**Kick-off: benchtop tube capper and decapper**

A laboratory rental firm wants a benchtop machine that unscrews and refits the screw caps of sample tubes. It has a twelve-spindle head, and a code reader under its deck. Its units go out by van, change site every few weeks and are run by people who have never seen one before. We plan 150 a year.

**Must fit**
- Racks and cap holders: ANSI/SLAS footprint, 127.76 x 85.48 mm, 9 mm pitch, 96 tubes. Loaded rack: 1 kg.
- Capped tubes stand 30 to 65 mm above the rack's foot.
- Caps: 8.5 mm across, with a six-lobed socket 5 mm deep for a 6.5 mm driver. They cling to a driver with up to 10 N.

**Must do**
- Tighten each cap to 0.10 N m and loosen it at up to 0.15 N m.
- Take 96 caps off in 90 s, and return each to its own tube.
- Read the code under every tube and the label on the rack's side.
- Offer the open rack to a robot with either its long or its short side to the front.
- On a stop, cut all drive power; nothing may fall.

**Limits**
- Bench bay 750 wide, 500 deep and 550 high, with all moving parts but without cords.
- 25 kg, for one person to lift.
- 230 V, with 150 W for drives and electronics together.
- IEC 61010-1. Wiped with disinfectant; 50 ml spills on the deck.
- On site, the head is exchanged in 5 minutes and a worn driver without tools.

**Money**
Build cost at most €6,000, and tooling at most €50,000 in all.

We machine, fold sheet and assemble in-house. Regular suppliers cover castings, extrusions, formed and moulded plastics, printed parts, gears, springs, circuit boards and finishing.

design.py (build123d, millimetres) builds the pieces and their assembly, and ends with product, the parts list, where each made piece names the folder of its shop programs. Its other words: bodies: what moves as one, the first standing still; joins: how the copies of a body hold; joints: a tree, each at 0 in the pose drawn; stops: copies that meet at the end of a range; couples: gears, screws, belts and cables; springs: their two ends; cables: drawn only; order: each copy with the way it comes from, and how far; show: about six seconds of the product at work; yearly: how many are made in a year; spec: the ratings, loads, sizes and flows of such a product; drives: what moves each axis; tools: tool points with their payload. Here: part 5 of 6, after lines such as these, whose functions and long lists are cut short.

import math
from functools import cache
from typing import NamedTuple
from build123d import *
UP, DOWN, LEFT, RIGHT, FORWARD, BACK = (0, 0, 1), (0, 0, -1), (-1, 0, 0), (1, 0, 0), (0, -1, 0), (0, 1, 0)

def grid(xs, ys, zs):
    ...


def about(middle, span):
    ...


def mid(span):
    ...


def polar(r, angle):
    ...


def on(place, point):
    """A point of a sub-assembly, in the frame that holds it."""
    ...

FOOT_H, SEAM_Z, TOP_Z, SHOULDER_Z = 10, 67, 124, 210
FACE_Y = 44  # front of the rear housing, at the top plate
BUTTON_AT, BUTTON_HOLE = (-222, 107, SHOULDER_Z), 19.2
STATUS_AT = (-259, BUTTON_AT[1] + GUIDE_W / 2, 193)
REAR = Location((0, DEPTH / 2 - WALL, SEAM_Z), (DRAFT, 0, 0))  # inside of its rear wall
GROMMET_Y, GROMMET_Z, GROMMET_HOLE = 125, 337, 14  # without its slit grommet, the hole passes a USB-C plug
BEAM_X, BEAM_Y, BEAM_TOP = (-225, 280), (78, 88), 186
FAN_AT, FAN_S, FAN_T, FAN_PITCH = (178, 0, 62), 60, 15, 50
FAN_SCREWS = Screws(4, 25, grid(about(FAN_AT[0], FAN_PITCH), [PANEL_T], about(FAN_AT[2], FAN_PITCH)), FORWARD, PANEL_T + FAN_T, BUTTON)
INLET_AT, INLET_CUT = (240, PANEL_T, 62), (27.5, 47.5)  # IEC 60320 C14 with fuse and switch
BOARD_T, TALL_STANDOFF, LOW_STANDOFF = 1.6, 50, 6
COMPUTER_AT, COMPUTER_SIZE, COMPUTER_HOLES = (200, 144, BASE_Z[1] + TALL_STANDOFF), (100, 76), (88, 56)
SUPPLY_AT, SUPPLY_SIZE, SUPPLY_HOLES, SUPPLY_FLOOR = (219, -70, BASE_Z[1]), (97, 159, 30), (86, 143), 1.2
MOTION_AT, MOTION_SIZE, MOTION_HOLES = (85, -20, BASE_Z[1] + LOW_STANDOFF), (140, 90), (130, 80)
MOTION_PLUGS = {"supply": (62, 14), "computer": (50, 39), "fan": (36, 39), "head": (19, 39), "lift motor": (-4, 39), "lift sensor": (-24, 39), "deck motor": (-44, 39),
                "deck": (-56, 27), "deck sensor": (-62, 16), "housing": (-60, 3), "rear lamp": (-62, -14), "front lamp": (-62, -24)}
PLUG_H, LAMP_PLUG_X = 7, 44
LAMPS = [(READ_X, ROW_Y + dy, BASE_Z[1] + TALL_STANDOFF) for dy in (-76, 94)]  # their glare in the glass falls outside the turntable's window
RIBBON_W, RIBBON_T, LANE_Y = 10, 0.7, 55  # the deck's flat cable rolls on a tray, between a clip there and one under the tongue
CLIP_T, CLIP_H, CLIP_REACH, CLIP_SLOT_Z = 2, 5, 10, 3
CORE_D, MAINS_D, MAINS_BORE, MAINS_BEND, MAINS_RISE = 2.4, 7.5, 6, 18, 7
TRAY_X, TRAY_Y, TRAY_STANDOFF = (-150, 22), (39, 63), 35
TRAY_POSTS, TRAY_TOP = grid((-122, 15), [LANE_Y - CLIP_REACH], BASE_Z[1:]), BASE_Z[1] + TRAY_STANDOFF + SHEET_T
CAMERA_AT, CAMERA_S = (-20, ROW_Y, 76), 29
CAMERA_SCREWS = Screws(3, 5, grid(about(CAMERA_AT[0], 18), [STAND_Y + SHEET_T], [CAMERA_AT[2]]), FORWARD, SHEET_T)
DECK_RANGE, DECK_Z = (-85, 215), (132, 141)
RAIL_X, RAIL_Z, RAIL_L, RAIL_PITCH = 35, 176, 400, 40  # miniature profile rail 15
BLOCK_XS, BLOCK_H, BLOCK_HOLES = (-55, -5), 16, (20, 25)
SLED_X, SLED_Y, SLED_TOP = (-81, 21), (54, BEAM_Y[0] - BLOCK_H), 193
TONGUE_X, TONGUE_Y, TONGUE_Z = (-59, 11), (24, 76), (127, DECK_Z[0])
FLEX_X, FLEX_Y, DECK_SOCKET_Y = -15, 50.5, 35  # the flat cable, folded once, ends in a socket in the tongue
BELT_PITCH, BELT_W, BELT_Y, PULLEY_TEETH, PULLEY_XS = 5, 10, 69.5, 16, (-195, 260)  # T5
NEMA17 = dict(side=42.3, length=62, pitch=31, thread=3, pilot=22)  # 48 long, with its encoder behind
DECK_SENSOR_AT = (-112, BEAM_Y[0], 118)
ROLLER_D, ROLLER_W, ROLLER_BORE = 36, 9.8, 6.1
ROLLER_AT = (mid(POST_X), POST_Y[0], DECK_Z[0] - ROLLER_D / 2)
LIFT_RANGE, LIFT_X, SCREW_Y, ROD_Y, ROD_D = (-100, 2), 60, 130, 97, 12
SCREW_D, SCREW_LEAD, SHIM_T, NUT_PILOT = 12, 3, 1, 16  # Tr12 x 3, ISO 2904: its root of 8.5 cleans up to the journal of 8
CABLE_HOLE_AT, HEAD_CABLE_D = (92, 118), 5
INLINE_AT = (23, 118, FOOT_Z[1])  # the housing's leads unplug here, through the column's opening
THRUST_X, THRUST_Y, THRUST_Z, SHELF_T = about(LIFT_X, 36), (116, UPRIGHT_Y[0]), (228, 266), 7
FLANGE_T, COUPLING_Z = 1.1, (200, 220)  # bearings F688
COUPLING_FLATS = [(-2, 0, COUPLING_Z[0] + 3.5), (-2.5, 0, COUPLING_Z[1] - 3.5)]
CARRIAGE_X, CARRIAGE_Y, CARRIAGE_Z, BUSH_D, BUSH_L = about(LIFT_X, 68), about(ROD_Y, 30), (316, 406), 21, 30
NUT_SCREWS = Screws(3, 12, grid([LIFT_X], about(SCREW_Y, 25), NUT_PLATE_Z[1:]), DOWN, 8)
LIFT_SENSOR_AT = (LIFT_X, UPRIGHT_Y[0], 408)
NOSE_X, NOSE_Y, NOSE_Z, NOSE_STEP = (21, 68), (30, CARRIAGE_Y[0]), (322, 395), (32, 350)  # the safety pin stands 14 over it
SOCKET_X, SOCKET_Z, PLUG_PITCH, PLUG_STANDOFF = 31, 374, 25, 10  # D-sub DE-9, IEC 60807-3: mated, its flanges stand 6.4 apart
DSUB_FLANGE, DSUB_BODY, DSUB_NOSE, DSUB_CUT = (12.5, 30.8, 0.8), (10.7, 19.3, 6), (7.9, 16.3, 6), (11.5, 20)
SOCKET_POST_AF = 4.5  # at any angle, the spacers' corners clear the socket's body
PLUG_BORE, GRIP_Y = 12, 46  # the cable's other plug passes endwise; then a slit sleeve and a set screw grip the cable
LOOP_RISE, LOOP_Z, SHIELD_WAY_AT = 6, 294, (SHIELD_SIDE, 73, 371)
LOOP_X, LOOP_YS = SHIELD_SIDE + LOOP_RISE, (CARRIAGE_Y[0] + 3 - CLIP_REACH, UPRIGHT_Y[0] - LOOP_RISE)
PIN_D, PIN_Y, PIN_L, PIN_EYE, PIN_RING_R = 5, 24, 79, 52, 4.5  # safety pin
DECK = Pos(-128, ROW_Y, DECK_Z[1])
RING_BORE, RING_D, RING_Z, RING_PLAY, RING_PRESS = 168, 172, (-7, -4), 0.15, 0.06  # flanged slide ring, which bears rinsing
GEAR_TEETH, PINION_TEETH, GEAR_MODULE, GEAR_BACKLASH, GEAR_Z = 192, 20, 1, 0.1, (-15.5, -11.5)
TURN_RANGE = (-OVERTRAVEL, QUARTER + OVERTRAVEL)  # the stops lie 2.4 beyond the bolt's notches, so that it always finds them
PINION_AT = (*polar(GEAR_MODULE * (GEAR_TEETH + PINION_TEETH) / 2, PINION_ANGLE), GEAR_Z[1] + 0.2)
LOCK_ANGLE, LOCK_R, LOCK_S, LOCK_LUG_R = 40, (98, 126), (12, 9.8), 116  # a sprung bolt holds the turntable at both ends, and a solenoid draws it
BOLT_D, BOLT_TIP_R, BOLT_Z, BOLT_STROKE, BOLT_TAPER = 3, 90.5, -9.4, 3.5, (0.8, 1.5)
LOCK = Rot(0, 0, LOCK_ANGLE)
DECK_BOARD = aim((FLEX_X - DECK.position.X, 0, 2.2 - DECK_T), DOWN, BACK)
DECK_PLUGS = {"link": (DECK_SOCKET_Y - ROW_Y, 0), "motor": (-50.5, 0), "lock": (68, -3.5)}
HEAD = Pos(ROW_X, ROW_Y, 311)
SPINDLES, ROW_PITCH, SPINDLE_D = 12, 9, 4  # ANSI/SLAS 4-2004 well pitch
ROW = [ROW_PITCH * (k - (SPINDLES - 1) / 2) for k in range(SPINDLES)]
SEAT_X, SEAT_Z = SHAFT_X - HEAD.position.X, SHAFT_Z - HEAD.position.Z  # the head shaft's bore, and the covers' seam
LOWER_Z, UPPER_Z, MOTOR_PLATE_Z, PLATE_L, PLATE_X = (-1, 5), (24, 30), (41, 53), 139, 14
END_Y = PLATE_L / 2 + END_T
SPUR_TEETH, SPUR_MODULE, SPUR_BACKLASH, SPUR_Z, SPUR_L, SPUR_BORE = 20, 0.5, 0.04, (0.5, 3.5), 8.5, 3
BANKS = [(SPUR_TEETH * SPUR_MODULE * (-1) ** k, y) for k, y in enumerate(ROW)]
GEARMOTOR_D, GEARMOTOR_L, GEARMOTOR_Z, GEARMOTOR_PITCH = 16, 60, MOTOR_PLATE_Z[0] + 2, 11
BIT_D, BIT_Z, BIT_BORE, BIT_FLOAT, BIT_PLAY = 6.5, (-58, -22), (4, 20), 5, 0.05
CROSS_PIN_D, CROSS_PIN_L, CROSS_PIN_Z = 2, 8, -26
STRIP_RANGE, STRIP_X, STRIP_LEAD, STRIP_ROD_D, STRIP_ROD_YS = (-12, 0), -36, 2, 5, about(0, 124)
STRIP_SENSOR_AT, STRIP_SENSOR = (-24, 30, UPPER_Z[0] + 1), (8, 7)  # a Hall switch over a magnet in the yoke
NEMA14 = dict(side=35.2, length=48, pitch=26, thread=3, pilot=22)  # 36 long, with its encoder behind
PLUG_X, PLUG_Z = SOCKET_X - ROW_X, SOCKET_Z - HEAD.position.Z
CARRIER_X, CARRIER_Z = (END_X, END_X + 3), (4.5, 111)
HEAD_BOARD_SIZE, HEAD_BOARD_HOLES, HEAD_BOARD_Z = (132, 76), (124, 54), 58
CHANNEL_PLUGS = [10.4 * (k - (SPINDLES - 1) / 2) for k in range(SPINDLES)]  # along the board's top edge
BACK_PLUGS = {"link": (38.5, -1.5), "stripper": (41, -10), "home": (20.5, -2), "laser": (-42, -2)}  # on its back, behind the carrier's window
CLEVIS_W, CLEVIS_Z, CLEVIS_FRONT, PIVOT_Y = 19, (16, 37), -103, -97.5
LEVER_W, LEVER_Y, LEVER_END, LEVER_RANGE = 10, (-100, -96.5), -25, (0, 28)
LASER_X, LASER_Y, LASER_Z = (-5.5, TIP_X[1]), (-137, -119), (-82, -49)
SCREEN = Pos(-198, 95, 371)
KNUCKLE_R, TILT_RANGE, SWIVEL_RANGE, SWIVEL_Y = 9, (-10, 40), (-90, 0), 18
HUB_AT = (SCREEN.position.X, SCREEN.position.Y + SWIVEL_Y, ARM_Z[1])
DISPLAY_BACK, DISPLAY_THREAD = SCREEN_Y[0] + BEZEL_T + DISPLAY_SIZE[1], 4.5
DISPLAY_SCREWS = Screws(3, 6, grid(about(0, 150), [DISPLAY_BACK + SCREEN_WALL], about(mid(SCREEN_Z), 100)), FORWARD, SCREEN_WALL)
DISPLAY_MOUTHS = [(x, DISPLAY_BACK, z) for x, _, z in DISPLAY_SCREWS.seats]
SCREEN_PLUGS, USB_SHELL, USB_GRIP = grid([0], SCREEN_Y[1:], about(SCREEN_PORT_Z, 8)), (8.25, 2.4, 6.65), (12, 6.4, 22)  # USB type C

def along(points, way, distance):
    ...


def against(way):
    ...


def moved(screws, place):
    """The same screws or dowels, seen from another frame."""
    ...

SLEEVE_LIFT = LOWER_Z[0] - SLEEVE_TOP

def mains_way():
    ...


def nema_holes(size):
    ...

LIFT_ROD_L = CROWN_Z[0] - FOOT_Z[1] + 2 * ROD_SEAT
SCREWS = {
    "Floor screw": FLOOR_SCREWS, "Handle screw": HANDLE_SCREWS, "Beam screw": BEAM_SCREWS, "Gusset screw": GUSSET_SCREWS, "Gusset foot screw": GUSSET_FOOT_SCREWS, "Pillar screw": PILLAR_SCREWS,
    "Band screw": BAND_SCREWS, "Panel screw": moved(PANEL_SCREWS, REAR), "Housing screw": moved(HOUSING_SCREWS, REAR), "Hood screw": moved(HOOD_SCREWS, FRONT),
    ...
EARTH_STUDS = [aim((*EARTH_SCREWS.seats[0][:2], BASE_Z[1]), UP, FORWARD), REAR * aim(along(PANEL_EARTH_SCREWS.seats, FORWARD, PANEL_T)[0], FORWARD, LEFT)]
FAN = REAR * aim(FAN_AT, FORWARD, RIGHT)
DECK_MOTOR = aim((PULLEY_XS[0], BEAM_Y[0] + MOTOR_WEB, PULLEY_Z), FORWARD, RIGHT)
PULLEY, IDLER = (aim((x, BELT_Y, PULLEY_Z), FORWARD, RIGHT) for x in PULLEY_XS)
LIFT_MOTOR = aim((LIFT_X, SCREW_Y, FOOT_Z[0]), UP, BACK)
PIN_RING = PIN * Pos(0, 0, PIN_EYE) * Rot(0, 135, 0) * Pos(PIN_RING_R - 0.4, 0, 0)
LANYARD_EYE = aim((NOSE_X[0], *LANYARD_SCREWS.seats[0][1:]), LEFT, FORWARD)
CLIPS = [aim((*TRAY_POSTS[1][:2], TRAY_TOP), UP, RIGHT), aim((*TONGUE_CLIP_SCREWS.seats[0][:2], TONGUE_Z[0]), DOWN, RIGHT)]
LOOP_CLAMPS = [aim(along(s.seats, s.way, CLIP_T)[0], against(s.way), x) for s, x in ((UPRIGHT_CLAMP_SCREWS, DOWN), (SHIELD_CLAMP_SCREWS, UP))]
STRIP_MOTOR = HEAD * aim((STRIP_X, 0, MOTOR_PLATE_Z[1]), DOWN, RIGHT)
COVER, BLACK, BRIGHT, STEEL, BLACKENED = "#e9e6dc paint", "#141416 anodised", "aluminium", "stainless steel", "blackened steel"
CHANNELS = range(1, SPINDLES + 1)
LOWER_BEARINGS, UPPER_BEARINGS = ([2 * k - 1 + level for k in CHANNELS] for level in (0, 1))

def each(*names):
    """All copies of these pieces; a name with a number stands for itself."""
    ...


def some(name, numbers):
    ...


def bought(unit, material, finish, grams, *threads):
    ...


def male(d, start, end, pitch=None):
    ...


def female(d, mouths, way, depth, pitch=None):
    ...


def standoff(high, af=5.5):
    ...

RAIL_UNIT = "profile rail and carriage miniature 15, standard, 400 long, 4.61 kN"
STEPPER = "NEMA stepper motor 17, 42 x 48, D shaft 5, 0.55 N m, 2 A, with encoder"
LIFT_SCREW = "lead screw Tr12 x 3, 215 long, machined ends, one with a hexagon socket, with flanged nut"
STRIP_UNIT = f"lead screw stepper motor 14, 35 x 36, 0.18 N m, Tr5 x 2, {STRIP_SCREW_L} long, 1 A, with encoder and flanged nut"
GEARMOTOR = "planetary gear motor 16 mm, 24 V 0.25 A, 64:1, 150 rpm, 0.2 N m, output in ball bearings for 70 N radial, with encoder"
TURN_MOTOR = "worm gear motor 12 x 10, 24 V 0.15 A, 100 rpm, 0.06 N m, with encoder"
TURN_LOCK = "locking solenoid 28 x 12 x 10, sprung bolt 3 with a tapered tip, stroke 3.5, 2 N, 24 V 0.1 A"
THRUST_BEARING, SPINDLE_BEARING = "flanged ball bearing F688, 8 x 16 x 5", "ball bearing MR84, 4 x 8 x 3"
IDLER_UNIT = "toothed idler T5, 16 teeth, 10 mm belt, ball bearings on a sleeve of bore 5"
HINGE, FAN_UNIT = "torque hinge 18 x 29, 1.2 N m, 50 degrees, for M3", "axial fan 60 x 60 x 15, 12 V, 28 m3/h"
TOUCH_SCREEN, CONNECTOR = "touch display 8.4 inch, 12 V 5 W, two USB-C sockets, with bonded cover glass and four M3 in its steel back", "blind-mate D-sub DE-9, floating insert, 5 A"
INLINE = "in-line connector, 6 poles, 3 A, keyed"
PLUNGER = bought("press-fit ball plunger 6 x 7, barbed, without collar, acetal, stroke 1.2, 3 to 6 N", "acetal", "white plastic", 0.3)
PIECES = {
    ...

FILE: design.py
    "Glass seal": bought("self-adhesive edge seal 1.2 x 4, EPDM, cut to length", "rubber EPDM", "black rubber", 9),
    "Lip pad": bought("self-adhesive rubber strip 12 x 10, 90 long", "rubber", "black rubber", 12),
    "Blanking plug": bought("rubber blind grommet for an 8 hole in 3.5", "rubber", "#e9e6dc plastic", 0.3),
    **dict.fromkeys(("Foot spacer", "Handle spacer"), bought("aluminium spacer 6.4 x 12 x 5", "aluminium", BRIGHT, 1.1)),
    "Label mirror": bought("front-surface mirror 75 x 24 x 1", "glass", "#1c1d20 plastic", 4.5),
    "Reader mirror": bought("front-surface mirror 130 x 105 x 3", "glass", "chrome", 102),
    "Foot": bought("rubber foot with stud 20 x 10, M6 x 15, 17 kg", "rubber", "#c9c9c4 rubber", 8, male(6, 0, 15)),
    "Stop button": bought("panel push button 19 mm, momentary, normally closed, flush, 5 A, lit 12 V", "stainless steel 304", STEEL, 20, male(19, 0, -16, 1)),
    "Status lamp": bought("LED module 5 x 5, green, 12 V 20 mA", "PC", "white plastic", 0.1),
    "Button nut": bought("panel nut M19 x 1", "brass", "nickel", 3, female(19, [(0, 0, 0)], UP, 3, 1)),
    "Grommet": bought("slit rubber grommet, bore 10, for a 14 hole in 3.5", "rubber", "black rubber", 1),
    "Screen plug": bought("USB-C plug, moulded on its lead", "TPE", "black plastic", 3),
    "Housing socket": bought(INLINE + ", socket on an adhesive base", "PA6", "white plastic", 2), "Housing plug": bought(INLINE + ", plug", "PA6", "white plastic", 2),
    "Cable relief": bought("slit rubber strain relief for a cable of 5, for a 14 hole in 10", "rubber", "black rubber", 2),
    "Plug sleeve": bought("slit rubber cable sleeve 5 x 12 x 12", "rubber", "black rubber", 1.4),
    "Shield grommet": bought("slit rubber grommet, bore 10, for a 14 hole in 1", "rubber", "black rubber", 0.6),
    "Deck socket": bought("blind-mate socket, 2 x 5 poles at 1.27, 1 A, with strain relief, moulded on its flat cable", "TPE", "black plastic", 1.5),
    "Mains sleeve": {**bought("insulating sleeve 6 x 0.75, PVC, 600 V, 210 long", "PVC", "grey plastic", 4.5), "flexible": True},
    "Mains clamp": bought("nylon cable clamp for 7.5, for M3", "PA6", "white plastic", 0.8), "Loop clamp": bought("nylon cable clamp for 5, for M3", "PA6", "white plastic", 0.6),
    "Cable clip": bought("nylon clamp for flat cable 10 x 0.7, for M3", "PA6", "white plastic", 0.6), "Tray standoff": standoff(TRAY_STANDOFF),
    "Fan frame": bought(FAN_UNIT, "PBT", "black plastic", 26), "Fan rotor": bought(FAN_UNIT, "PBT", "black plastic", 14),
    "Mains inlet": bought("IEC appliance inlet with switch and fuse T2 A, C14, screwed", "PA6", "black plastic", 30),
    "Power supply": bought("power supply 230 V to 24 V, 150 W, in a steel case 159 x 97 x 30, with terminal cover", "aluminium", BRIGHT, 480),
    "Earth tag": bought("ring terminal M4, 1.5 mm2", "copper", "tin", 1),
    "Toothed washer": bought("toothed lock washer 4.3 x 8 x 0.5, DIN 6797 A", "spring steel", "zinc steel", 0.15),
    "Tall standoff": standoff(TALL_STANDOFF), "Low standoff": standoff(LOW_STANDOFF), "Head standoff": standoff(LOW_STANDOFF), "Plug standoff": standoff(PLUG_STANDOFF, SOCKET_POST_AF),
    "Computer": bought("single-board computer 100 x 76, 12 V 15 W, Ethernet and USB", "FR4", "green", 120),
    "Camera": bought("CMOS camera 10 megapixels, USB 3.0, 5 V 2.5 W, with 8 mm lens", "aluminium", BLACK, 130,
                     female(3, [(x - CAMERA_AT[0], CAMERA_S / 2, 0) for x, _, _ in CAMERA_SCREWS.seats], FORWARD, 4)),
    "Deck rail": bought(RAIL_UNIT, "bearing steel", "ground steel", 424),
    "Rail block": bought(RAIL_UNIT, "bearing steel", "ground steel", 59, female(3, grid(about(0, BLOCK_HOLES[0]), about(0, BLOCK_HOLES[1]), [BLOCK_H]), DOWN, 4)),
    **dict.fromkeys(("Deck motor", "Lift motor"), bought(STEPPER, "laminated steel", "black paint", 395, female(3, nema_holes(NEMA17), DOWN, 4.5))),
    **dict.fromkeys(("Deck motor shaft", "Lift motor shaft"), bought(STEPPER, "steel", STEEL, 4.6)),
    "Pulley": bought("timing pulley T5, 16 teeth, 10 mm belt, bore 5", "aluminium", BRIGHT, 20, female(4, [(0, 9, 10)], FORWARD, 6.5)),
    "Idler": bought(IDLER_UNIT, "aluminium", BRIGHT, 16), "Idler sleeve": bought(IDLER_UNIT, "steel", STEEL, 6),
    "Belt": {**bought("timing belt T5, 10 wide, endless, 990 long, 198 teeth", "rubber", "black rubber", 24), "flexible": True},
    "Deck buffer": bought("rubber spring, hollow, 8 x 16 x 20, 70 Shore A", "rubber", "black rubber", 4),
    "Buffer screw": bought("shoulder screw 8 x 20, M6, ISO 7379, 12.9", "steel", BLACKENED, 15, male(6, 0, -11)),
    **dict.fromkeys(("Lift buffer", "Top bumper"), bought("self-adhesive rubber bumper 10 x 4", "rubber", "black rubber", 0.4)),
    "Deck sensor": bought("reflective optical sensor 24 x 12 x 9, side view, 3.3 V", "PC", "black plastic", 4),
    "Lift sensor": bought("reflective optical sensor 24 x 12 x 9, front view, 3.3 V", "PC", "black plastic", 4),
    "Strip sensor": bought("Hall switch, potted, 8 x 7, 3.3 V, with lead", "epoxy", "black plastic", 0.6),
    "Roller axle": bought("shoulder screw 6 x 10, M5, ISO 7379, 12.9", "steel", BLACKENED, 6, male(5, 0, -9.5)),
    "Turn lock": bought(TURN_LOCK, "steel", "zinc steel", 18), "Lock bolt": bought(TURN_LOCK, "steel", STEEL, 2),
    "Turn motor": bought(TURN_MOTOR, "steel", STEEL, 18), "Turn motor shaft": bought(TURN_MOTOR, "steel", STEEL, 0.5),
    "Rear plunger": PLUNGER, "Side plunger": PLUNGER,
    "Lift rod": bought("hardened ground shaft 12 h6 x 232, both ends tapped M5", "hardened shaft steel", "ground steel", 202,
                       female(5, [(0, 0, 0)], UP, 12), female(5, [(0, 0, LIFT_ROD_L)], DOWN, 12)),
    "Coupling": bought("disc coupling 19 x 20, bores 5 and 6", "aluminium", BRIGHT, 12, female(4, [(-9.5, 0, z - COUPLING_Z[0]) for _, _, z in COUPLING_FLATS], RIGHT, 6.5)),
    "Lead screw": bought(LIFT_SCREW, "stainless steel 304", "rolled steel", 125, male(8, COUPLING_Z[1], THRUST_Z[0] - FLANGE_T)),
    "Lead nut": bought(LIFT_SCREW, "bronze", "bronze", 52, female(NUT_SCREWS.d, [(0, y - SCREW_Y, 0) for _, y, _ in NUT_SCREWS.seats], DOWN, 5)),
    "Thrust bearing outer": bought(THRUST_BEARING, "bearing steel", "ground steel", 3), "Thrust bearing inner": bought(THRUST_BEARING, "bearing steel", "ground steel", 1.5),
    "Shim": bought("shim ring 8 x 10.5 x 1", "steel", STEEL, 0.3),
    "Ball bush": bought("linear ball bush 12 x 21 x 30, standard, 410 N", "bearing steel", "ground steel", 32),
    "Head plug": bought(CONNECTOR + ", plug", "PBT", "black plastic", 8), "Head socket": bought(CONNECTOR + ", socket", "PBT", "black plastic", 8),
    "Lanyard eye": bought("crimped eye for a wire rope of 1.2, for M3", "stainless steel 304", STEEL, 0.5),
    "Pin ring": bought("wire pull ring 10 x 1", "spring steel", "nickel", 0.17),
    "Spindle bearing outer": bought(SPINDLE_BEARING, "bearing steel", "ground steel", 0.4), "Spindle bearing inner": bought(SPINDLE_BEARING, "bearing steel", "ground steel", 0.2),
    "Gearmotor": bought(GEARMOTOR, "steel", STEEL, 48, female(2, grid([0], about(0, GEARMOTOR_PITCH), [0]), UP, 3.6)), "Gearmotor shaft": bought(GEARMOTOR, "steel", STEEL, 1),
    "Strip motor": bought(STRIP_UNIT, "laminated steel", "black paint", 200, female(NEMA14["thread"], nema_holes(NEMA14), DOWN, 4.5)),
    "Strip screw": bought(STRIP_UNIT, "stainless steel 304", "rolled steel", 7), "Strip nut": bought(STRIP_UNIT, "brass", "brass", 7),
    "Yoke pin": bought("coiled spring pin 1.5 x 8, stainless", "stainless spring steel 301", STEEL, 0.09),
    "Rod bush": bought("linear ball bush 5 x 10 x 15, standard, 167 N", "bearing steel", "ground steel", 4),
    "Bar knob": bought("knurled thumb screw M4 x 10, with collar, head 16 x 9.5", "steel", BLACKENED, 8, male(4, 0, -10)),
    "Swivel knob": bought("knurled thumb screw M4 x 12, with collar, head 16 x 9.5", "steel", BLACKENED, 8, male(4, 0, -12)),
    "Laser sensor": bought("retro-reflective laser sensor, class 1, 24 V 20 mA", "ABS", "#c81e1e plastic", 12),
    "Reflector": bought("micro-prism reflector 12 x 10", "acrylic", "#d9a640 plastic", 0.2),
    "Swivel pivot": bought("shoulder screw 8 x 12, M6, ISO 7379, 12.9", "steel", BLACKENED, 12, male(6, 0, -11)),
    "Hinge base": bought(HINGE, "zinc die-cast", "black paint", 28), "Hinge leaf": bought(HINGE, "zinc die-cast", "black paint", 48), "Hinge pin": bought(HINGE, "stainless steel 303", STEEL, 9),
    "Touch glass": bought(TOUCH_SCREEN, "glass", "#0b0b0d plastic", 100), "Display": bought(TOUCH_SCREEN, "glass", "#1b1660 plastic", 480, female(DISPLAY_SCREWS.d, DISPLAY_MOUTHS, FORWARD, DISPLAY_THREAD)),
}

BODIES = {
    "frame": each("Base plate"),
    "deck": each("Deck sled", "Deck tongue", "Deck socket", "Belt clamp", "Rail block", "Block screw", "Tongue screw", "Tongue dowel", "Clamp screw", "Deck", "Deck screw", "Deck dowel",
                 "Cable clip-2", "Tongue clip screw", "Slide ring", "Turn motor", "Turn motor screw", "Turn lock", "Lock screw", "Turn stop", "Deck board", "Deck board screw"),
    "deck rotor": each("Deck motor shaft", "Pulley", "Pulley set screw"), "idler": each("Idler"), "roller": each("Roller"), "fan": each("Fan rotor"),
    "turntable": each("Turntable", "Ring gear", "Gear screw", "Gear dowel", "Magnet", "Left locator", "Right locator", "Locator screw", "Rear plunger", "Side plunger"),
    "turn rotor": each("Turn motor shaft", "Turn pinion"), "turn lock": each("Lock bolt"),
    "lift rotor": each("Lift motor shaft", "Coupling", "Coupling set screw", "Lead screw", "Thrust bearing inner", "Shim", "Lock nut", "Top bearing inner"),
    "head": each("Lift carriage", "Ball bush", "Nut plate", "Nut plate screw", "Lead nut", "Lift nut screw", "Head mount", "Mount screw", "Mount dowel", "Clocking dowel", "Shield", "Shield screw",
                 "Head shaft", "Shaft screw", "Head plug", "Plug screw", "Safety pin", "Pin ring", "Lower plate", "Upper plate", "Motor plate", "Rear end plate", "Front end plate",
                 "Rear end screw", "Front end screw", "Rear end dowel", "Front end dowel", "Head collar", "Head socket", "Socket screw", "Spindle bearing outer", "Gearmotor", "Gearmotor screw",
                 "Strip motor", "Strip motor screw", "Rod bush", "Plug sleeve", "Board carrier", "Carrier screw", "Head standoff", "Head board", "Head board screw", "Left head cover",
                 "Right head cover", "Left cover screw", "Right cover screw", "Clevis", "Clevis screw", "Lever pin", "Sensor bar", "Bar tip", "Bar post", "Bar hanger", "Bar knob", "Hanger screw",
                 "Bar post screw", "Tip screw", "Bar screw", "Laser bracket", "Laser bracket screw", "Laser sensor", "Laser screw", "Reflector holder", "Reflector", "Reflector screw",
                 "Plug standoff", "Sleeve set screw", "Lanyard eye", "Lanyard screw", "Rear guide dowel", "Front guide dowel", "Strip sensor", "Bar dowel", "Laser bracket dowel",
                 "Shaft key", "Collar key", "Shield grommet", "Loop clamp-2", "Shield clamp screw"),
    **{f"spindle {k}": [f"{name}-{k}" for name in ("Spindle", "Cross pin", "Spindle gear", "Gear set screw")] + some("Spindle bearing inner", (2 * k - 1, 2 * k)) for k in CHANNELS},
    **{f"bit {k}": [f"Bit-{k}"] for k in CHANNELS}, **{f"sleeve {k}": [f"Spring sleeve-{k}", f"Bit spring-{k}"] for k in CHANNELS},
    **{f"spindle rotor {k}": [f"Gearmotor shaft-{k}", f"Motor gear-{k}", f"Gear set screw-{SPINDLES + k}"] for k in CHANNELS},
    "stripper": each("Stripper yoke", "Stripper plate", "Stripper rod", "Yoke pin", "Yoke magnet", "Stripper screw", "Strip nut", "Strip nut screw"), "stripper rotor": each("Strip screw"),
    "lever": each("Release lever"),
    "swivel": each("Swivel hub", "Swivel pivot", "Hinge base", "Hinge pin", "Hinge screw"),
    "screen": each("Hinge leaf", "Shell screw", "Shell insert", "Screen shell", "Screen plug", "Touch glass", "Display", "Display screw"),
}


def joined(how, host, *names):
    return [[copy, host if host[-1].isdigit() else f"{host}-1", how] for copy in each(*names)]


# Bought dowels, rings and bushes are drawn at their nominal size, and their own tolerance makes the fit
# Glue is retaining compound in metal seats, acrylic adhesive between band and ledge and under the trough, and foam tape or adhesive under mirrors and small parts.
JOINS = [
    *joined("press", "Upright", "Upright dowel"), *joined("press", "Beam", "Beam dowel", "Lift foot dowel"), *joined("press", "Deck tongue", "Tongue dowel", "Deck dowel", "Deck socket"),
    *joined("press", "Deck", "Turn stop", "Slide ring"), *joined("press", "Turntable", "Gear dowel"), *joined("glue", "Turn motor shaft", "Turn pinion"),
    *joined("press", "Left locator", "Rear plunger-1"), *joined("press", "Right locator", "Rear plunger-2", "Side plunger"),
    *joined("press", "Thrust bracket", "Thrust bearing outer"), *joined("press", "Lift crown", "Top bearing outer"), *joined("press", "Lead screw", "Thrust bearing inner", "Top bearing inner"),
    *joined("glue", "Lift carriage", "Ball bush"), *joined("press", "Lift carriage", "Mount dowel"), *joined("press", "Head mount", "Clocking dowel", "Shaft key"), *joined("glue", "Rear end plate", "Head collar"),
    *joined("press", "Lower plate", "Rear end dowel-1", "Front end dowel-1"), *joined("glue", "Lower plate", "Rod bush-1", "Rod bush-3", *some("Spindle bearing outer", LOWER_BEARINGS)),
    *joined("press", "Upper plate", "Rear end dowel-2", "Front end dowel-2"), *joined("glue", "Upper plate", "Strip sensor", *some("Spindle bearing outer", UPPER_BEARINGS)),
    *joined("glue", "Motor plate", "Rod bush-2", "Rod bush-4"), *joined("press", "Rear end plate", "Rear guide dowel", "Collar key"), *joined("press", "Front end plate", "Front guide dowel"),
    *joined("press", "Stripper yoke", "Yoke pin"), *joined("glue", "Stripper yoke", "Yoke magnet"), *joined("press", "Bar tip", "Bar dowel"), *joined("press", "Laser bracket", "Laser bracket dowel"),
    *joined("press", "Stripper rod-1", "Yoke pin-1"), *joined("press", "Stripper rod-2", "Yoke pin-2"), *joined("press", "Clevis", "Lever pin"), *joined("press", "Screen arm", "Swivel stop"),
    *joined("press", "Screen shell", "Shell insert"), *joined("press", "Display", "Screen plug"), *joined("glue", "Lift foot", "Housing socket"), *joined("press", "Housing socket", "Housing plug"),
    *[j for k in CHANNELS for j in joined("press", f"Spindle-{k}", f"Cross pin-{k}") + joined("glue", f"Spindle-{k}", *some("Spindle bearing inner", (2 * k - 1, 2 * k)))],
    *joined("glue", "Rear housing", "Light guide", "Lip pad"), *joined("glue", "Mirror hood", "Label mirror"), *joined("glue", "Mirror bracket", "Reader mirror"),
    *joined("press", "Ring gear", "Magnet"), *joined("glue", "Light guide", "Status lamp"), *joined("glue", "Stop post", "Lift buffer"), *joined("glue", "Lift crown", "Top bumper"), *joined("glue", "Reflector holder", "Reflector"),
    *joined("glue", "Front band", "Glass ledge"), *joined("glue", "Tub", "Foot spacer", "Handle spacer"), *joined("glue", "Base plate", "Trough"), *joined("clamp", "Mains sleeve", "Mains clamp"),
    # For service the deck is run to the right and lifts off with two screws; the glass is then raised at its front with a sucker, and drawn out forward.
    *joined("glue", "Top plate", "Glass seal"), *joined("press", "Front band", "Glass seal"),
    # Thread locker
    *joined("glue", "Pulley", "Pulley set screw"), *joined("glue", "Coupling", "Coupling set screw"), *joined("glue", "Lead screw", "Lock nut"),
    *joined("glue", "Roller post", "Roller axle"), *joined("glue", "Swivel hub", "Swivel pivot"), *joined("glue", "Beam", "Buffer screw"),
    *[[screw, gear, "glue"] for screw, gear in zip(each("Gear set screw"), each("Spindle gear", "Motor gear"))],
    *joined("rests", "Head collar", "Safety pin"), *joined("linked", "Safety pin", "Pin ring"),
]


def joint(name, kind, parent, point, axis, span=None, **more):
    return {"name": name, "type": kind, "on": parent, "moves": more.pop("moves", name), "at": list(point), "axis": list(axis), **({"range": list(span)} if span else {}), **more}


def in_head(x, y, z):
    return on(HEAD, (x, y, z))


JOINTS = [
    joint("deck", "slide", "frame", (mid(SLED_X), BEAM_Y[0] - 6, RAIL_Z), RIGHT, DECK_RANGE),
    joint("turntable", "hinge", "deck", on(DECK, (0, 0, mid(RING_Z))), UP, TURN_RANGE, after={"deck": 60, "turn lock": BOLT_STROKE}),  # clear of the mirror hood
    joint("turn lock", "slide", "deck", on(DECK * LOCK, (LOCK_R[0] + 3, 0, BOLT_Z)), on(LOCK, RIGHT), (0, BOLT_STROKE)),
    joint("lift", "slide", "frame", (LIFT_X, ROD_Y, mid(CARRIAGE_Z)), UP, LIFT_RANGE, moves="head"),
    joint("stripper", "slide", "head", in_head(0, 0, mid(LOWER_Z)), UP, STRIP_RANGE),
    *[joint(f"spindle {k}", "hinge", "head", in_head(0, y, 10), UP) for k, y in zip(CHANNELS, ROW)],
    *[joint(f"bit {k}", "slide", f"spindle {k}", in_head(0, y, CROSS_PIN_Z), UP, (0, BIT_FLOAT)) for k, y in zip(CHANNELS, ROW)],
    *[joint(f"sleeve {k}", "slide", f"bit {k}", in_head(0, y, BIT_Z[1]), UP, (0, SLEEVE_LIFT)) for k, y in zip(CHANNELS, ROW)],
    *[joint(f"spindle rotor {k}", "hinge", "head", in_head(x, y, GEARMOTOR_Z), UP) for k, (x, y) in zip(CHANNELS, BANKS)],
    joint("deck rotor", "hinge", "frame", PULLEY.position, BACK), joint("idler", "hinge", "frame", IDLER.position, BACK),
    joint("roller", "hinge", "frame", along([ROLLER_AT], FORWARD, ROLLER_W / 2)[0], BACK),
    joint("turn rotor", "hinge", "deck", on(DECK, PINION_AT), UP),
    joint("lift rotor", "hinge", "frame", (LIFT_X, SCREW_Y, mid(THRUST_Z)), UP),
    joint("stripper rotor", "hinge", "head", STRIP_MOTOR.position, UP),
    joint("fan", "hinge", "frame", FAN.position, moved(FAN_SCREWS, REAR).way),
    joint("lever", "hinge", "head", in_head(SEAT_X, PIVOT_Y, SEAT_Z), LEFT, LEVER_RANGE, holds_by="hand"),  # as far as it goes with the head pinned; taking the head off is no joint
    joint("swivel", "hinge", "frame", HUB_AT, UP, SWIVEL_RANGE, holds_by=["Swivel knob-1", "Swivel pivot-1"]),
    joint("tilt", "hinge", "swivel", SCREEN.position, LEFT, TILT_RANGE, moves="screen", holds_by=["Hinge base-1", "Hinge leaf-1"]),
]
STOPS = [{"joint": name, "at": end, "between": each(*pair)} for name, ends, pairs in [
    ("deck", DECK_RANGE, [("Deck sled", "Deck buffer-1"), ("Deck sled", "Deck buffer-2")]),
    ("turntable", TURN_RANGE, [("Ring gear", "Turn stop")] * 2),
    ("turn lock", (0, BOLT_STROKE), [("Lock bolt", "Turn lock")] * 2),
    ("lift", LIFT_RANGE, [("Lift carriage", "Lift buffer"), ("Nut plate", "Top bumper")]),
    ("stripper", STRIP_RANGE, [("Stripper yoke", "Lower plate"), ("Stripper yoke", "Upper plate")]),
    *[(f"bit {k}", (0, BIT_FLOAT), [(f"Bit-{k}", f"Cross pin-{k}")] * 2) for k in CHANNELS],
    *[(f"sleeve {k}", (0, SLEEVE_LIFT), [(f"Spring sleeve-{k}", f"Bit-{k}"), (f"Spring sleeve-{k}", f"Spindle bearing outer-{n}")]) for k, n in zip(CHANNELS, LOWER_BEARINGS)],
    ("lever", LEVER_RANGE, [("Release lever", "Clevis"), ("Release lever", "Head shaft")]),
    ("swivel", SWIVEL_RANGE, [("Swivel hub", "Swivel stop")] * 2),
    ("tilt", TILT_RANGE, [("Hinge leaf", "Hinge base")] * 2)] for end, pair in zip(ends, pairs)]
COUPLES = [
    {"follows": "deck rotor", "drive": "deck", "ratio": -360 / (PULLEY_TEETH * BELT_PITCH), "between": ["Pulley-1", "Belt clamp-1"], "belt": "Belt-1"},
    {"follows": "idler", "drive": "deck rotor", "between": ["Idler-1", "Pulley-1"], "belt": "Belt-1"},
    {"follows": "roller", "drive": "deck", "between": ["Roller-1", "Deck-1"], "friction": True},
    {"follows": "turn rotor", "drive": "turntable", "ratio": -GEAR_TEETH / PINION_TEETH, "between": ["Turn pinion-1", "Ring gear-1"]},
    {"follows": "lift rotor", "drive": "lift", "ratio": -360 / SCREW_LEAD, "between": ["Lead screw-1", "Lead nut-1"], "unit": True},
    {"follows": "stripper rotor", "drive": "stripper", "ratio": -360 / STRIP_LEAD, "between": ["Strip screw-1", "Strip nut-1"], "unit": True},
    *[{"follows": f"spindle rotor {k}", "drive": f"spindle {k}", "ratio": -1, "between": [f"Motor gear-{k}", f"Spindle gear-{k}"]} for k in CHANNELS],
]
# The boards limit each motor's current: a spindle stalls at the torque that is set, and the lift, at the 0.33 A that it gets on the way down, at 70 to 100 N.
# With the head's weight that is 135 N at most on the bits, or 68 N on each bearing of one spindle. On the way up it gets 0.56 A, and pushes with 135 N at most beyond that weight.
# The rack's walls and the turntable's bolt take the spindles' reaction: 12 x 0.18 N m make 24 N on the bolt. The turn motor tries the bolt both ways, and its encoder proves it in.
DRIVES = [
    {"joint": "deck", "by": each("Deck motor", "Deck motor shaft"), "rated": 25, "peak": 35, "speed": 200},
    {"joint": "turntable", "by": each("Turn motor", "Turn motor shaft"), "rated": 0.4, "peak": 0.55, "speed": 60, "brake": True},
    {"joint": "turn lock", "by": each("Turn lock", "Lock bolt"), "rated": 1, "peak": 2, "speed": 100},
    {"joint": "lift", "by": each("Lift motor", "Lift motor shaft"), "rated": 70, "peak": 90, "speed": 50},
    {"joint": "stripper", "by": each("Strip motor", "Strip screw"), "rated": 130, "peak": 200, "speed": 25},
    *[{"joint": f"spindle {k}", "by": [f"Gearmotor-{k}", f"Gearmotor shaft-{k}"], "rated": 0.12, "peak": 0.18, "speed": 900} for k in CHANNELS],
]


def cable(d, colour, body, start, leave, *points, arrive, to=None):
    """A cable through the points, which lie on one body; to: (body, count) for those at its end that lie on another."""
    spots = [Vector(p) for p in (start, *points)]
    ways = [Vector(leave), *[(c - b).normalized() + (b - a).normalized() for a, b, c in zip(spots, spots[1:], spots[2:])], Vector(arrive)]
    other, count = to or (body, 0)
    bodies = [body] * (len(spots) - count) + [other] * count
    return {"d": d, "finish": f"{colour} rubber", "through": [[b, list(p), list(w.normalized())] for b, p, w in zip(bodies, spots, ways)]}

def from_board(plug, d, *points, shift=0, **ends):
    x, y = MOTION_PLUGS[plug]
    return cable(d, "black", "frame", on(Pos(*MOTION_AT), (x + shift, y, BOARD_T + PLUG_H)), UP, *points, **ends)


def twin(first, shift):
    """A lead and its return, side by side."""
    return [first, {**first, "finish": "red rubber", "through": [[body, list(Vector(p) + shift), way] for body, p, way in first["through"]]}]


def head_cable(d, start, leave, *points, arrive):
    return cable(d, "black", "head", in_head(*start), leave, *[in_head(*p) for p in points], arrive=arrive)


def back_plug(name):
    return CARRIER_X[1] + LOW_STANDOFF - 5, BACK_PLUGS[name][0], HEAD_BOARD_Z + BACK_PLUGS[name][1]


def terminal(k):
    return on(Pos(*SUPPLY_AT), (9.5 * k, SUPPLY_SIZE[1] / 2 - 10, 11))


def inlet_tab(x):
    return on(REAR, (INLET_AT[0] + x, INLET_AT[1] - 32, INLET_AT[2]))


def computer_socket(x):
    return on(Pos(*COMPUTER_AT), (x, -33.5, 9))


EARTH_LUG, PANEL_LUG = (on(stud, (0, -16, 2.5)) for stud in EARTH_STUDS)


def mains_core(colour, k, *points, arrive):
    """From one of the inlet's tabs through the sleeve, where the three cores lie side by side, and on through the points."""
    way, steps, (x, z) = mains_way(), 30, polar(0.6 * CORE_D, 120 * k + 90)
    offset, heading, inside = Vector(x, 0, z), Vector(FORWARD), []
    for place in (n / steps for n in range(steps + 1)):
        turn = heading.cross(way % place)
        offset, heading = offset.rotate(Axis((0, 0, 0), turn), heading.get_angle(way % place)) if turn.length > 0.001 else offset, way % place
        inside.append(way @ place + offset)
    return cable(CORE_D, colour, "frame", inlet_tab(8 * k), FORWARD, inside[0] + (0, 3, 0), *inside, inside[-1] + (-3, 0, 0), *points, arrive=arrive)


def head_loop():
    """From the clamp on the upright round the hanging U to the clamp on the shield."""
    r, (fixed, moving) = (LOOP_YS[1] - LOOP_YS[0]) / 2, (clamp.position.Z for clamp in LOOP_CLAMPS)
    bow = [(LOOP_X, mid(LOOP_YS) + y, LOOP_Z + z) for y, z in (polar(r, -45 * k) for k in range(5))]
    return [*grid([LOOP_X], LOOP_YS[1:], (fixed + 8, fixed)), *bow, *grid([LOOP_X], LOOP_YS[:1], (moving - 8, moving, moving + 7))]


def deck_plug(name, dx, dy):
    return on(DECK * DECK_BOARD, (DECK_PLUGS[name][0] + dx, DECK_PLUGS[name][1] + dy, BOARD_T + 1.7))


def ribbon_edge(side):
    """One edge of the deck's flat cable: along the tray, round its loop and through the fold to the contacts of the socket in the tongue."""
    y, x, low, high, turn = LANE_Y + side, FLEX_X + side, TRAY_TOP + CLIP_SLOT_Z, TONGUE_Z[0] - CLIP_SLOT_Z, -107
    r, (fixed, moving) = (high - low) / 2, (clip.position.X for clip in CLIPS)
    return from_board("deck", RIBBON_T, (30 + side, 12, 56), (36 + side, 34, 66), (34 + side, y - 5, low), (fixed + 10, y, low), (fixed, y, low), (fixed - 8, y, low), (-40, y, low - 1), (turn + 20, y, low - 1),
                      (turn, y, low), (turn - r, y, low + r), (turn, y, high), (moving - 12, y, high), (moving, y, high), (moving + 8, y, high), (x - 12, y, high - 1), (x - 3, mid((y, FLEX_Y)), high - 2),
                      (x, FLEX_Y, TONGUE_Z[0]), (x, FLEX_Y - 3, mid(TONGUE_Z)), (FLEX_X + side / 4, DECK_SOCKET_Y + 2, mid(TONGUE_Z)), arrive=FORWARD, to=("deck", 9), shift=side)


PLUG_FACE, BOARD_TOP = CARRIER_X[1] + LOW_STANDOFF + BOARD_T + 1.5, HEAD_BOARD_Z + HEAD_BOARD_SIZE[1] / 2

# Supply rails
#   230 V, T2 A fuse and switch in the inlet -> sleeved cores -> power supply, 24 V 6.5 A -> motion board; base plate and rear panel each have their own earth wire and screw.
#   24 V drives' rail, through the stop relay and a precharging transistor in series: deck motor (1.8 A a phase), lift motor (0.56 A up, 0.33 A down), turn motor (0.15 A);
#     behind a fuse of 250 mA the turn lock (0.1 A); behind one of 4 A, by two poles of the head link, twelve gearmotors (0.25 A) and the stripper motor (1 A).
#   24 V, not switched, behind a fuse of 500 mA, by one pole of the head link: the head board's converter and the laser sensor, so that a stop loses no count.
#   12 V 3 A, from the motion board: computer, screen, lamps, fan, status lamp, and behind a fuse of 250 mA the stop loop.  3.3 V on each board: controller, encoders, home and Hall sensors.
# Drivers and cables
#   Deck and lift motors with their encoders: a microstepping TMC2226 each on the motion board, eight cores.  Home sensors: its inputs, three cores.
#   Turn motor, its encoder, the lock and both Hall switches: DRV8870, low-side switch and inputs on the motion board, by the flat cable of ten cores to the deck board.
#     That board carries the Hall switches, and a keyed socket each for the short leads of motor and lock.
#   Lamps, fan and status lamp: the motion board's low-side switches.  Stop button and status lamp share the housing's plug.
#   Gearmotors with their encoders: a DRV8870 each on the head board, whose current sets the torque.  Stripper motor with its encoder: a TMC2226 there.  Its Hall switch and the laser sensor: inputs.
#   Camera and screen: the computer's USB and video sockets.
# Stop
#   One loop runs through the button's closed contact and through two poles of the head link to the coil of the relay, which holds itself.
#   A press, a broken core or a pulled head opens the relay and the transistor, disables all three stepper drivers and tells both controllers, until the motion board arms the relay anew.
#   The contact closes without current: the transistor follows 35 ms later, and charges the rail's 470 uF with 0.8 A.
CABLES = [
    mains_core("brown", -1, (204, 25, 35.5), (191, 13, 38), terminal(-3), arrive=FORWARD),
    mains_core("blue", 0, (213, 24, 36), (200.5, 13, 38), terminal(-2), arrive=FORWARD),
    mains_core("green", 1, (222, 29, 32.5), (214, 39, 31), (219, 49, 30), EARTH_LUG, arrive=RIGHT),
    cable(CORE_D, "green", "frame", EARTH_LUG, LEFT, (213, 46, 34), (209, 28, 40.5), (209.5, 13, 39), terminal(-1), arrive=FORWARD),
    cable(CORE_D, "green", "frame", inlet_tab(8), FORWARD, *[on(REAR, p) for p in ((251, -39, 55), (258, -32, 47), (260, -14, 50))], PANEL_LUG, arrive=DOWN),
    from_board("supply", 4, (156, 4, 60), (185, 26, 60), (220, 30, 53), (233, 15, 40), terminal(1.5), arrive=FORWARD),
    from_board("computer", 3.5, (141, 32, 55), (162, 72, 56), (172, 94, 76), (175, 97, 94), (176, 106, 99), computer_socket(-24), arrive=DOWN),
    *twin(from_board("fan", 1.5, (124, 28, 52), (154, 74, 52), (153, 96, 72), (146, 118, 104), (148, 152, 126), on(REAR, (FAN_AT[0] - 29, -FAN_T, FAN_AT[2])), arrive=BACK), (2, 0, 0)),
    from_board("lift motor", 4, (84, 33, 55), (100, 83, 58), (116, 112, 80), (116, 117, 108), (112, 127, 124), (99, 130, 129), on(LIFT_MOTOR, (0, -25, -56)), arrive=LEFT),
    from_board("lift sensor", 2.5, (61, 30, 52), (60, 83, 53), (60, 140, 75), (60, 172, 130), (60, 173, 200), (60, 173, 300), (60, 164, 360), (60, 154, 388), on(Pos(*LIFT_SENSOR_AT), (0, -4.5, -6)), arrive=UP),
    from_board("deck motor", 4, (39, 28, 53), (32, 56, 52), (4, 68, 51), (-50, 92, 58), (-140, 135, 72), (-186, 137, 96), on(DECK_MOTOR, (0, -25, -56)), arrive=UP),
    from_board("deck sensor", 2.5, (15, 1, 51), (-40, 40, 42), (-96, 70, 56), (-111, 73, 94), on(Pos(*DECK_SENSOR_AT), (0, -4.5, -6)), arrive=UP),
    from_board("housing", 3.5, (20, -8, 54), (4, 24, 46), (-14, 66, 45), (-22, 92, 58), (-16, 136, 100), (-4, 148, 150), (0, 153, 182), (12, 152, 198), (21, 144, 200), on(Pos(*INLINE_AT), (0, 16, 4)), arrive=FORWARD),
    cable(3, "black", "frame", on(Pos(*INLINE_AT), (-2, -14, 4)), FORWARD, (12, 93, 199), (-30, 92, 194), (-150, 100, 194), (-196, 107, 180), on(Pos(*BUTTON_AT), (5, 0, -34)), arrive=LEFT),
    *twin(cable(1.2, "black", "frame", on(Pos(*INLINE_AT), (2, -14, 5)), FORWARD, (14, 89.5, 202), (-30, 87, 201), (-150, 106, 202), (-225, 126, 196), (-252, 125, 192), on(Pos(*STATUS_AT), (0, 3, 0)), arrive=FORWARD), (1, 0, -1)),
    from_board("rear lamp", 2.5, (14, -30, 51), (-40, 4, 42), (-112, 30, 62), (-134, 30, 92), (-147, 30, 95), on(Pos(*LAMPS[1]), (LAMP_PLUG_X, 0, BOARD_T + PLUG_H)), arrive=DOWN),
    from_board("front lamp", 2.5, (17, -54, 51), (-10, -104, 42), (-110, -140, 60), (-134, -140, 92), (-147, -140, 95), on(Pos(*LAMPS[0]), (LAMP_PLUG_X, 0, BOARD_T + PLUG_H)), arrive=DOWN),
    cable(3.5, "black", "frame", on(Pos(*CAMERA_AT), (15, 0, 0)), RIGHT, (70, -50, 74), (150, 24, 64), (178, 72, 58), (192, 94, 76), (195, 97, 94), (196, 106, 99), computer_socket(-4), arrive=DOWN),
    *[ribbon_edge(side) for side in about(0, RIBBON_W - 1)],
    *twin(cable(1.5, "black", "deck", on(DECK, (DECK_BOARD.position.X - 1, PINION_AT[1] + 5.6, PINION_AT[2] + 1.2)), BACK, Vector(deck_plug("motor", -2.6, 0)) + LEFT, arrive=BACK), (2, 0, 0)),  # encoder and motor
    *twin(cable(1, "black", "deck", on(DECK * LOCK, (LOCK_R[1] - 3, -LOCK_S[0] / 2, -10.1)), on(LOCK, FORWARD), deck_plug("lock", 0, -2.6), arrive=RIGHT), (0, 0, -1)),
    cable(1.2, "grey", "head", on(PIN_RING, (PIN_RING_R + 0.5, 0, 0)), DOWN, (41, 25, 362), (33, 26, 353.5), (21, 27, 353), (18, 38, 356), on(LANYARD_EYE, (12, 0, 1.3)), arrive=BACK),  # lanyard
    from_board("head", HEAD_CABLE_D, (104, 36, 59), (92, 83, 68), (94, 114, 110), *[(*CABLE_HOLE_AT, z) for z in (160, 180, 200)], (91, 121, 216), (89, 135, 240), (86, 147, 262), (77, 155, 287),
               (71, 157, 305), (73, 156.5, 322), (86, 154, 330), (98, 152, 324), *head_loop(), (97, 73.5, 369), (86, 73, SOCKET_Z), (64, 72, SOCKET_Z), (50, 72, SOCKET_Z),
               (SOCKET_X + 5.5, 66.5, SOCKET_Z), *[(SOCKET_X, y, SOCKET_Z) for y in (GRIP_Y + 7, GRIP_Y + 2, NOSE_Y[0] - PLUG_STANDOFF + DSUB_BODY[2])], arrive=FORWARD, to=("head", 11)),
    *[cable(3.5, "black", "frame", computer_socket(x), UP, (190 + x, 116, 103), (136, 126 + side, 106), (40, 125 + side, 104), (5, 125 + side, 150), (4, 125 + side, 300), (4, 125 + side, 324), (-8, GROMMET_Y + side, GROMMET_Z),
            (-30, GROMMET_Y + side, GROMMET_Z), (-90, 126 + side, 338 + side), (-150, 148 + side, 362 + 3 * side), (-190, 146, 402 + 3 * side), on(SCREEN, (0, 24, z)),
            on(SCREEN, (0, y + USB_GRIP[2], z)), arrive=FORWARD, to=("screen", 2)) for x, side, (_, y, z) in zip((12, 26), (-2, 2), SCREEN_PLUGS)],
    head_cable(4, (PLUG_X, END_Y - DSUB_BODY[2], PLUG_Z), FORWARD, (13, 61, PLUG_Z - 1), (23, 51, 59), (32, 41, 56.5), back_plug("link"), arrive=RIGHT),
    head_cable(3, (STRIP_X, NEMA14["side"] / 2 + 4, MOTOR_PLATE_Z[1] + NEMA14["length"] - 6), BACK, (-34, 46, 94), (-20, 62, 86), (2, 63, 79), (22, 62, 68), (30, 56, 53), (35, 45, 48), back_plug("stripper"), arrive=RIGHT),
    head_cable(1, along([STRIP_SENSOR_AT], UP, STRIP_SENSOR[1])[0], UP, (-25, 31, 38), (-26, 38, 58), (-21, 58, 73), (0, 60, 74), (19, 54, 70), (27, 32, 60), (35, 22, 56), back_plug("home"), arrive=RIGHT),
    head_cable(3, (mid(LASER_X), mid(LASER_Y), LASER_Z[1] + 8), UP, (-1, -123, -25), (-7, -102, -17), (-10, -85, -4), (-10, -83, 24), (-10, -83, 88), (0, -74, 103), (20, -58, 95), (29, -45, 64), back_plug("laser"), arrive=RIGHT),
    *[head_cable(1.5, (x, y, GEARMOTOR_Z + GEARMOTOR_L), UP, (x + 8, y, 111), (PLUG_FACE - 9, (y + plug) / 2, 108), (PLUG_FACE, plug, BOARD_TOP), arrive=DOWN) for (x, y), plug in zip(BANKS, CHANNEL_PLUGS)],
]


def put(way, travel, *names):
    return {"put": each(*names), "from": list(way), "travel": travel}


def led(path, *names):
    return {"put": each(*names), "path": [list(move) for move in path]}


def screwed(*names):
    """One step for each set of screws."""
    return [put(against(SCREWS[name].way), SCREWS[name].length + 2, name) for name in names]


def group(name, way, travel, first, *steps, path=None):
    """A sub-assembly that is built aside on its first pieces, and then put in."""
    move = {"path": [list(m) for m in path]} if path else {"from": list(way), "travel": travel}
    return [{"group": name, "steps": [{"put": each(*first)}, *steps]}, {"put": [f"@{name}"], **move}]


def end_screws(*numbers):
    return [put(against(SCREWS[name].way), SCREWS[name].length + 2, *some(name, numbers)) for name in ("Rear end screw", "Front end screw")]


def bearings(numbers):
    return some("Spindle bearing outer", numbers) + some("Spindle bearing inner", numbers)


REAR_WAY = against(SCREWS["Panel screw"].way)
HEAD_ORDER = [
    put(BACK, 12, "Collar key"), put(BACK, 25, "Head collar"), put(BACK, 12, "Head plug"), *screwed("Plug screw"), put(FORWARD, 12, "Rear guide dowel"),
    *group("lower plate", FORWARD, 20, ["Lower plate"], put(DOWN, 8, "Rod bush-1", "Rod bush-3", *bearings(LOWER_BEARINGS))),
    *group("upper plate", FORWARD, 20, ["Upper plate"], put(UP, 10, "Strip sensor", *bearings(UPPER_BEARINGS))),
    *group("front end plate", FORWARD, 10, ["Front end plate"], put(BACK, 12, "Front guide dowel")),
    put(BACK, 15, "Rear end dowel"), put(FORWARD, 15, "Front end dowel"), *end_screws(1, 2),
    *group("yoke", None, None, ["Stripper yoke"], put(UP, 10, "Strip nut", "Yoke magnet"), *screwed("Strip nut screw"), path=[(0, 0, -11), (-70, 0, 0)]),
    put(DOWN, 45, "Spindle"), put(UP, 12, *some("Spindle gear", CHANNELS[::2])), put(UP, 12, *some("Spindle gear", CHANNELS[1::2])), put(RIGHT, 5, *some("Gear set screw", CHANNELS)),
    *group("motor plate", UP, 100, ["Motor plate"], put(UP, 8, "Rod bush-2", "Rod bush-4"), put(UP, 20, "Gearmotor", "Gearmotor shaft"), *screwed("Gearmotor screw"), put(DOWN, 12, "Motor gear"),
           *[put((*polar(1, 180 / SPUR_TEETH + 180 * side), 0), 5, *some("Gear set screw", [SPINDLES + k for k in CHANNELS[side::2]])) for side in (0, 1)],
           put(UP, 40, "Strip motor", "Strip screw"), *screwed("Strip motor screw")), *end_screws(3),
    put(DOWN, 30, "Bit spring"), put(DOWN, 30, "Spring sleeve"), put(DOWN, 20, "Bit"), put(LEFT, 10, "Cross pin"),
    put(DOWN, 80, "Stripper rod"), put(FORWARD, 20, "Yoke pin-1"), put(BACK, 20, "Yoke pin-2"), put(DOWN, 20, "Stripper plate"), *screwed("Stripper screw"),
    put(RIGHT, 10, "Board carrier"), *screwed("Carrier screw"), put(RIGHT, 10, "Head standoff"), put(RIGHT, 10, "Head board"), *screwed("Head board screw"),
    *group("lever", FORWARD, 10, ["Clevis"], put(FORWARD, 20, "Release lever"), put(RIGHT, 22, "Lever pin")), *screwed("Clevis screw"),
    put(FORWARD, 10, "Bar post"), *screwed("Bar post screw"),
    *group("sensor bar", None, None, ["Sensor bar"], put(UP, 10, "Bar hanger"), put(UP, 12, "Bar knob"), put(BACK, 5, "Reflector holder"), *screwed("Reflector screw"), put(FORWARD, 5, "Reflector"),
           *group("bar tip", LEFT, 10, ["Bar tip"], put(RIGHT, 10, "Bar dowel")), *screwed("Bar screw"), *group("laser bracket", RIGHT, 10, ["Laser bracket"], put(LEFT, 10, "Laser bracket dowel")), *screwed("Laser bracket screw"),
           put(LEFT, 10, "Laser sensor"), *screwed("Laser screw"),
           path=[(-60, 0, 0)]),
    *screwed("Hanger screw", "Tip screw"),
    put(LEFT, 110, "Left head cover"), put(RIGHT, 60, "Right head cover"), *screwed("Left cover screw", "Right cover screw"),
]
ORDER = [
    {"put": each("Base plate")}, *group("beam", UP, 20, ["Beam"], put(DOWN, 20, "Beam dowel")), *screwed("Beam screw"), put(UP, 20, "Gusset"), *screwed("Gusset foot screw", "Gusset screw"),
    put(BACK, 35, "Deck motor", "Deck motor shaft"), *screwed("Deck motor screw"), put(FORWARD, 25, "Pulley"), put(UP, 10, "Pulley set screw"),
    put(FORWARD, 10, "Idler", "Idler sleeve"), *screwed("Idler screw"), put(BACK, 12, "Idler nut"), {"put": each("Belt"), "in_place": "wound"},  # the endless belt is laid on with the idler slack
    put(FORWARD, 10, "Deck rail"), *screwed("Rail screw"), put(LEFT, 140, "Rail block-1"), put(RIGHT, 270, "Rail block-2"),
    put(FORWARD, 5, "Buffer washer"), put(FORWARD, 5, "Deck buffer"), put(FORWARD, 35, "Buffer screw"),
    *group("upright", UP, 20, ["Upright"], put(DOWN, 20, "Upright dowel")), *screwed("Upright screw"), put(FORWARD, 10, "Deck sensor", "Lift sensor"), *screwed("Sensor screw"), put(UP, 20, "Lift foot dowel"),
    *group("lift foot", None, None, ["Lift foot"], put(UP, 15, "Cable relief"), put(DOWN, 30, "Lift motor", "Lift motor shaft"), *screwed("Lift motor screw"), put(UP, 10, "Lift rod", "Stop post"), *screwed("Lower rod screw", "Stop post screw"),
           put(UP, 15, "Coupling", "Lift buffer"), path=[(0, 0, 70), (0, -130, 0)]),
    *screwed("Lift foot screw", "Tie screw"),
    *group("lead screw", None, None, ["Thrust bracket"], put(DOWN, 8, "Thrust bearing outer-1", "Thrust bearing inner-1"), put(UP, 8, "Thrust bearing outer-2", "Thrust bearing inner-2"),
           put(UP, 5, "Shim-2"), put(UP, 60, "Lead screw", "Lead nut"), put(DOWN, 20, "Shim-1"), put(DOWN, 20, "Lock nut"), path=[(0, 0, 12), (100, 0, 0)]),
    *screwed("Thrust screw"), put(LEFT, 60, "Coupling set screw"), put(UP, 15, "Housing socket"),
    put(RIGHT, 25, "Cable guide", "Loop clamp-1"), *screwed("Cable guide screw", "Upright clamp screw"),
    *group("carriage", UP, 115, ["Lift carriage"], put(DOWN, 35, "Ball bush-1", "Ball bush-3"), put(UP, 35, "Ball bush-2", "Ball bush-4"), put(FORWARD, 10, "Mount dowel")),
    put(UP, 25, "Nut plate"), *screwed("Nut plate screw", "Lift nut screw"),
    *group("crown", UP, 15, ["Lift crown"], put(DOWN, 8, "Top bearing outer", "Top bearing inner"), put(DOWN, 8, "Top bumper")), *screwed("Crown screw", "Upper rod screw"),
    put(UP, 20, "Pillar"), *screwed("Pillar screw"), put(UP, 20, "Roller post"), *screwed("Post screw"), put(UP, 95, "Trough"), put(FORWARD, 15, "Roller"), put(FORWARD, 25, "Roller axle"),
    put(UP, 20, "Power supply"), *screwed("Supply screw"), put(UP, 5, "Toothed washer-1"), put(UP, 10, "Earth tag-1"), *screwed("Earth screw"),
    put(LEFT, 10, "Mains clamp-1"), put(UP, 10, "Mains clamp-2"), *screwed("Gusset clamp screw", "Base clamp screw"), {"put": each("Mains sleeve"), "in_place": "threaded"},
    put(UP, 10, "Tall standoff", "Low standoff", "Tray standoff"), put(UP, 10, "Cable tray"), put(UP, 10, "Cable clip-1"), *screwed("Tray screw", "Clip screw"),
    put(UP, 10, "Mirror bracket"), *screwed("Mirror screw"), put((1, 0, 1), 10, "Reader mirror"),
    *group("camera", UP, 20, ["Camera stand"], put(FORWARD, 10, "Camera"), *screwed("Camera screw")), *screwed("Stand screw"),
    put(UP, 10, "Computer", "Motion board", "Lamp board"), *screwed("Board screw"),
    *group("rear panel", REAR_WAY, 40, ["Rear panel"], put(against(REAR_WAY), 10, "Fan frame", "Fan rotor"), *screwed("Fan screw"), put(against(REAR_WAY), 12, "Fan nut"),
           put(REAR_WAY, 40, "Mains inlet"), *screwed("Inlet screw", "Panel earth screw"), put(against(REAR_WAY), 12, "Inlet nut", "Toothed washer-2"),
           put(against(REAR_WAY), 12, "Earth tag-2"), put(against(REAR_WAY), 12, "Earth nut")), *screwed("Panel screw"),
    *group("band", None, None, ["Front band"], put(DOWN, 60, "Glass ledge"), path=[(0, 0, 70), (0, -60, 0)]), *screwed("Band screw"),
    *group("sled", FORWARD, 30, ["Deck sled"], put(BACK, 10, "Belt clamp"), *screwed("Clamp screw")), *screwed("Block screw"),
    put(FORWARD, 60, "Deck tongue"), put(UP, 8, "Deck socket"), put(DOWN, 15, "Tongue dowel"), *screwed("Tongue screw"), led([(0, 0, -1), (-190, 0, 0), (0, 7, 0), (-90, 0, 0)], "Cable clip-2"), *screwed("Tongue clip screw"), put(UP, 12, "Deck dowel"),
    {"group": "glass", "steps": [{"put": each("Top plate")}, {"put": each("Glass seal"), "in_place": "wound"}]},
    {"put": ["@glass"], "turn": {"at": [0, FACE_Y, TOP_Z], "axis": list(LEFT), "angle": 5}, "path": [[0, -50, 0], [0, 0, 40], [0, -200, 0]]},
    *group("deck", UP, 20, ["Deck"], put(UP, 10, "Slide ring"), put(DOWN, 12, "Turn stop", "Deck board"), *screwed("Deck board screw"),
           *group("turntable", UP, 10, ["Turntable"], put(DOWN, 10, "Gear dowel"),
                  *group("left locator", UP, 10, ["Left locator"], put(BACK, 12, "Rear plunger-1")),
                  *group("right locator", UP, 10, ["Right locator"], put(BACK, 12, "Rear plunger-2"), put(RIGHT, 14, "Side plunger")), *screwed("Locator screw")),
           put(DOWN, 15, "Turn motor", "Turn motor shaft"), *screwed("Turn motor screw"), put(DOWN, 15, "Turn lock", "Lock bolt"), *screwed("Lock screw"),
           *group("ring gear", DOWN, 15, ["Ring gear"], put(UP, 5, "Magnet")), *screwed("Gear screw"), put(DOWN, 8, "Turn pinion")),
    *screwed("Deck screw"),
    *group("head mount", FORWARD, 15, ["Head mount"], put(FORWARD, 25, "Plug sleeve"), put(LEFT, 8, "Sleeve set screw", "Lanyard eye"), put(DOWN, 12, "Shaft key"), put(FORWARD, 35, "Head shaft", "Clocking dowel", "Plug standoff"),
           put(FORWARD, 10, "Head socket"), *screwed("Shaft screw", "Socket screw", "Lanyard screw")), *screwed("Mount screw"),
    *group("shield", RIGHT, 25, ["Shield"], put(RIGHT, 5, "Shield grommet")), put(RIGHT, 10, "Loop clamp-2"), *screwed("Shield screw", "Shield clamp screw"),
    put(LEFT, 10, "Arm bracket"), *screwed("Arm bracket screw"),
    *group("tub", DOWN, 70, ["Tub"], put(UP, 10, "Foot spacer", "Handle spacer")), put(DOWN, 20, "Foot", "Floor washer", "Handle"), *screwed("Floor screw", "Handle screw"),
    *group("housing", UP, 400, ["Rear housing"], put(UP, 45, "Stop button"), put(DOWN, 40, "Button nut"), put(UP, 40, "Light guide", "Blanking plug"), put(BACK, 10, "Status lamp", "Lip pad"), put(LEFT, 10, "Grommet"),
           put(FORWARD, 10, "Mirror hood"), *screwed("Hood screw"), put((0, -1, -1), 5, "Label mirror")), *screwed("Housing screw"), put(FORWARD, 10, "Housing plug"),
    *group("screen arm", LEFT, 20, ["Screen arm"], put(UP, 10, "Swivel stop"), put(UP, 10, "Swivel hub"), put(DOWN, 35, "Swivel pivot"), put(BACK, 15, "Swivel knob")), *screwed("Arm screw"),
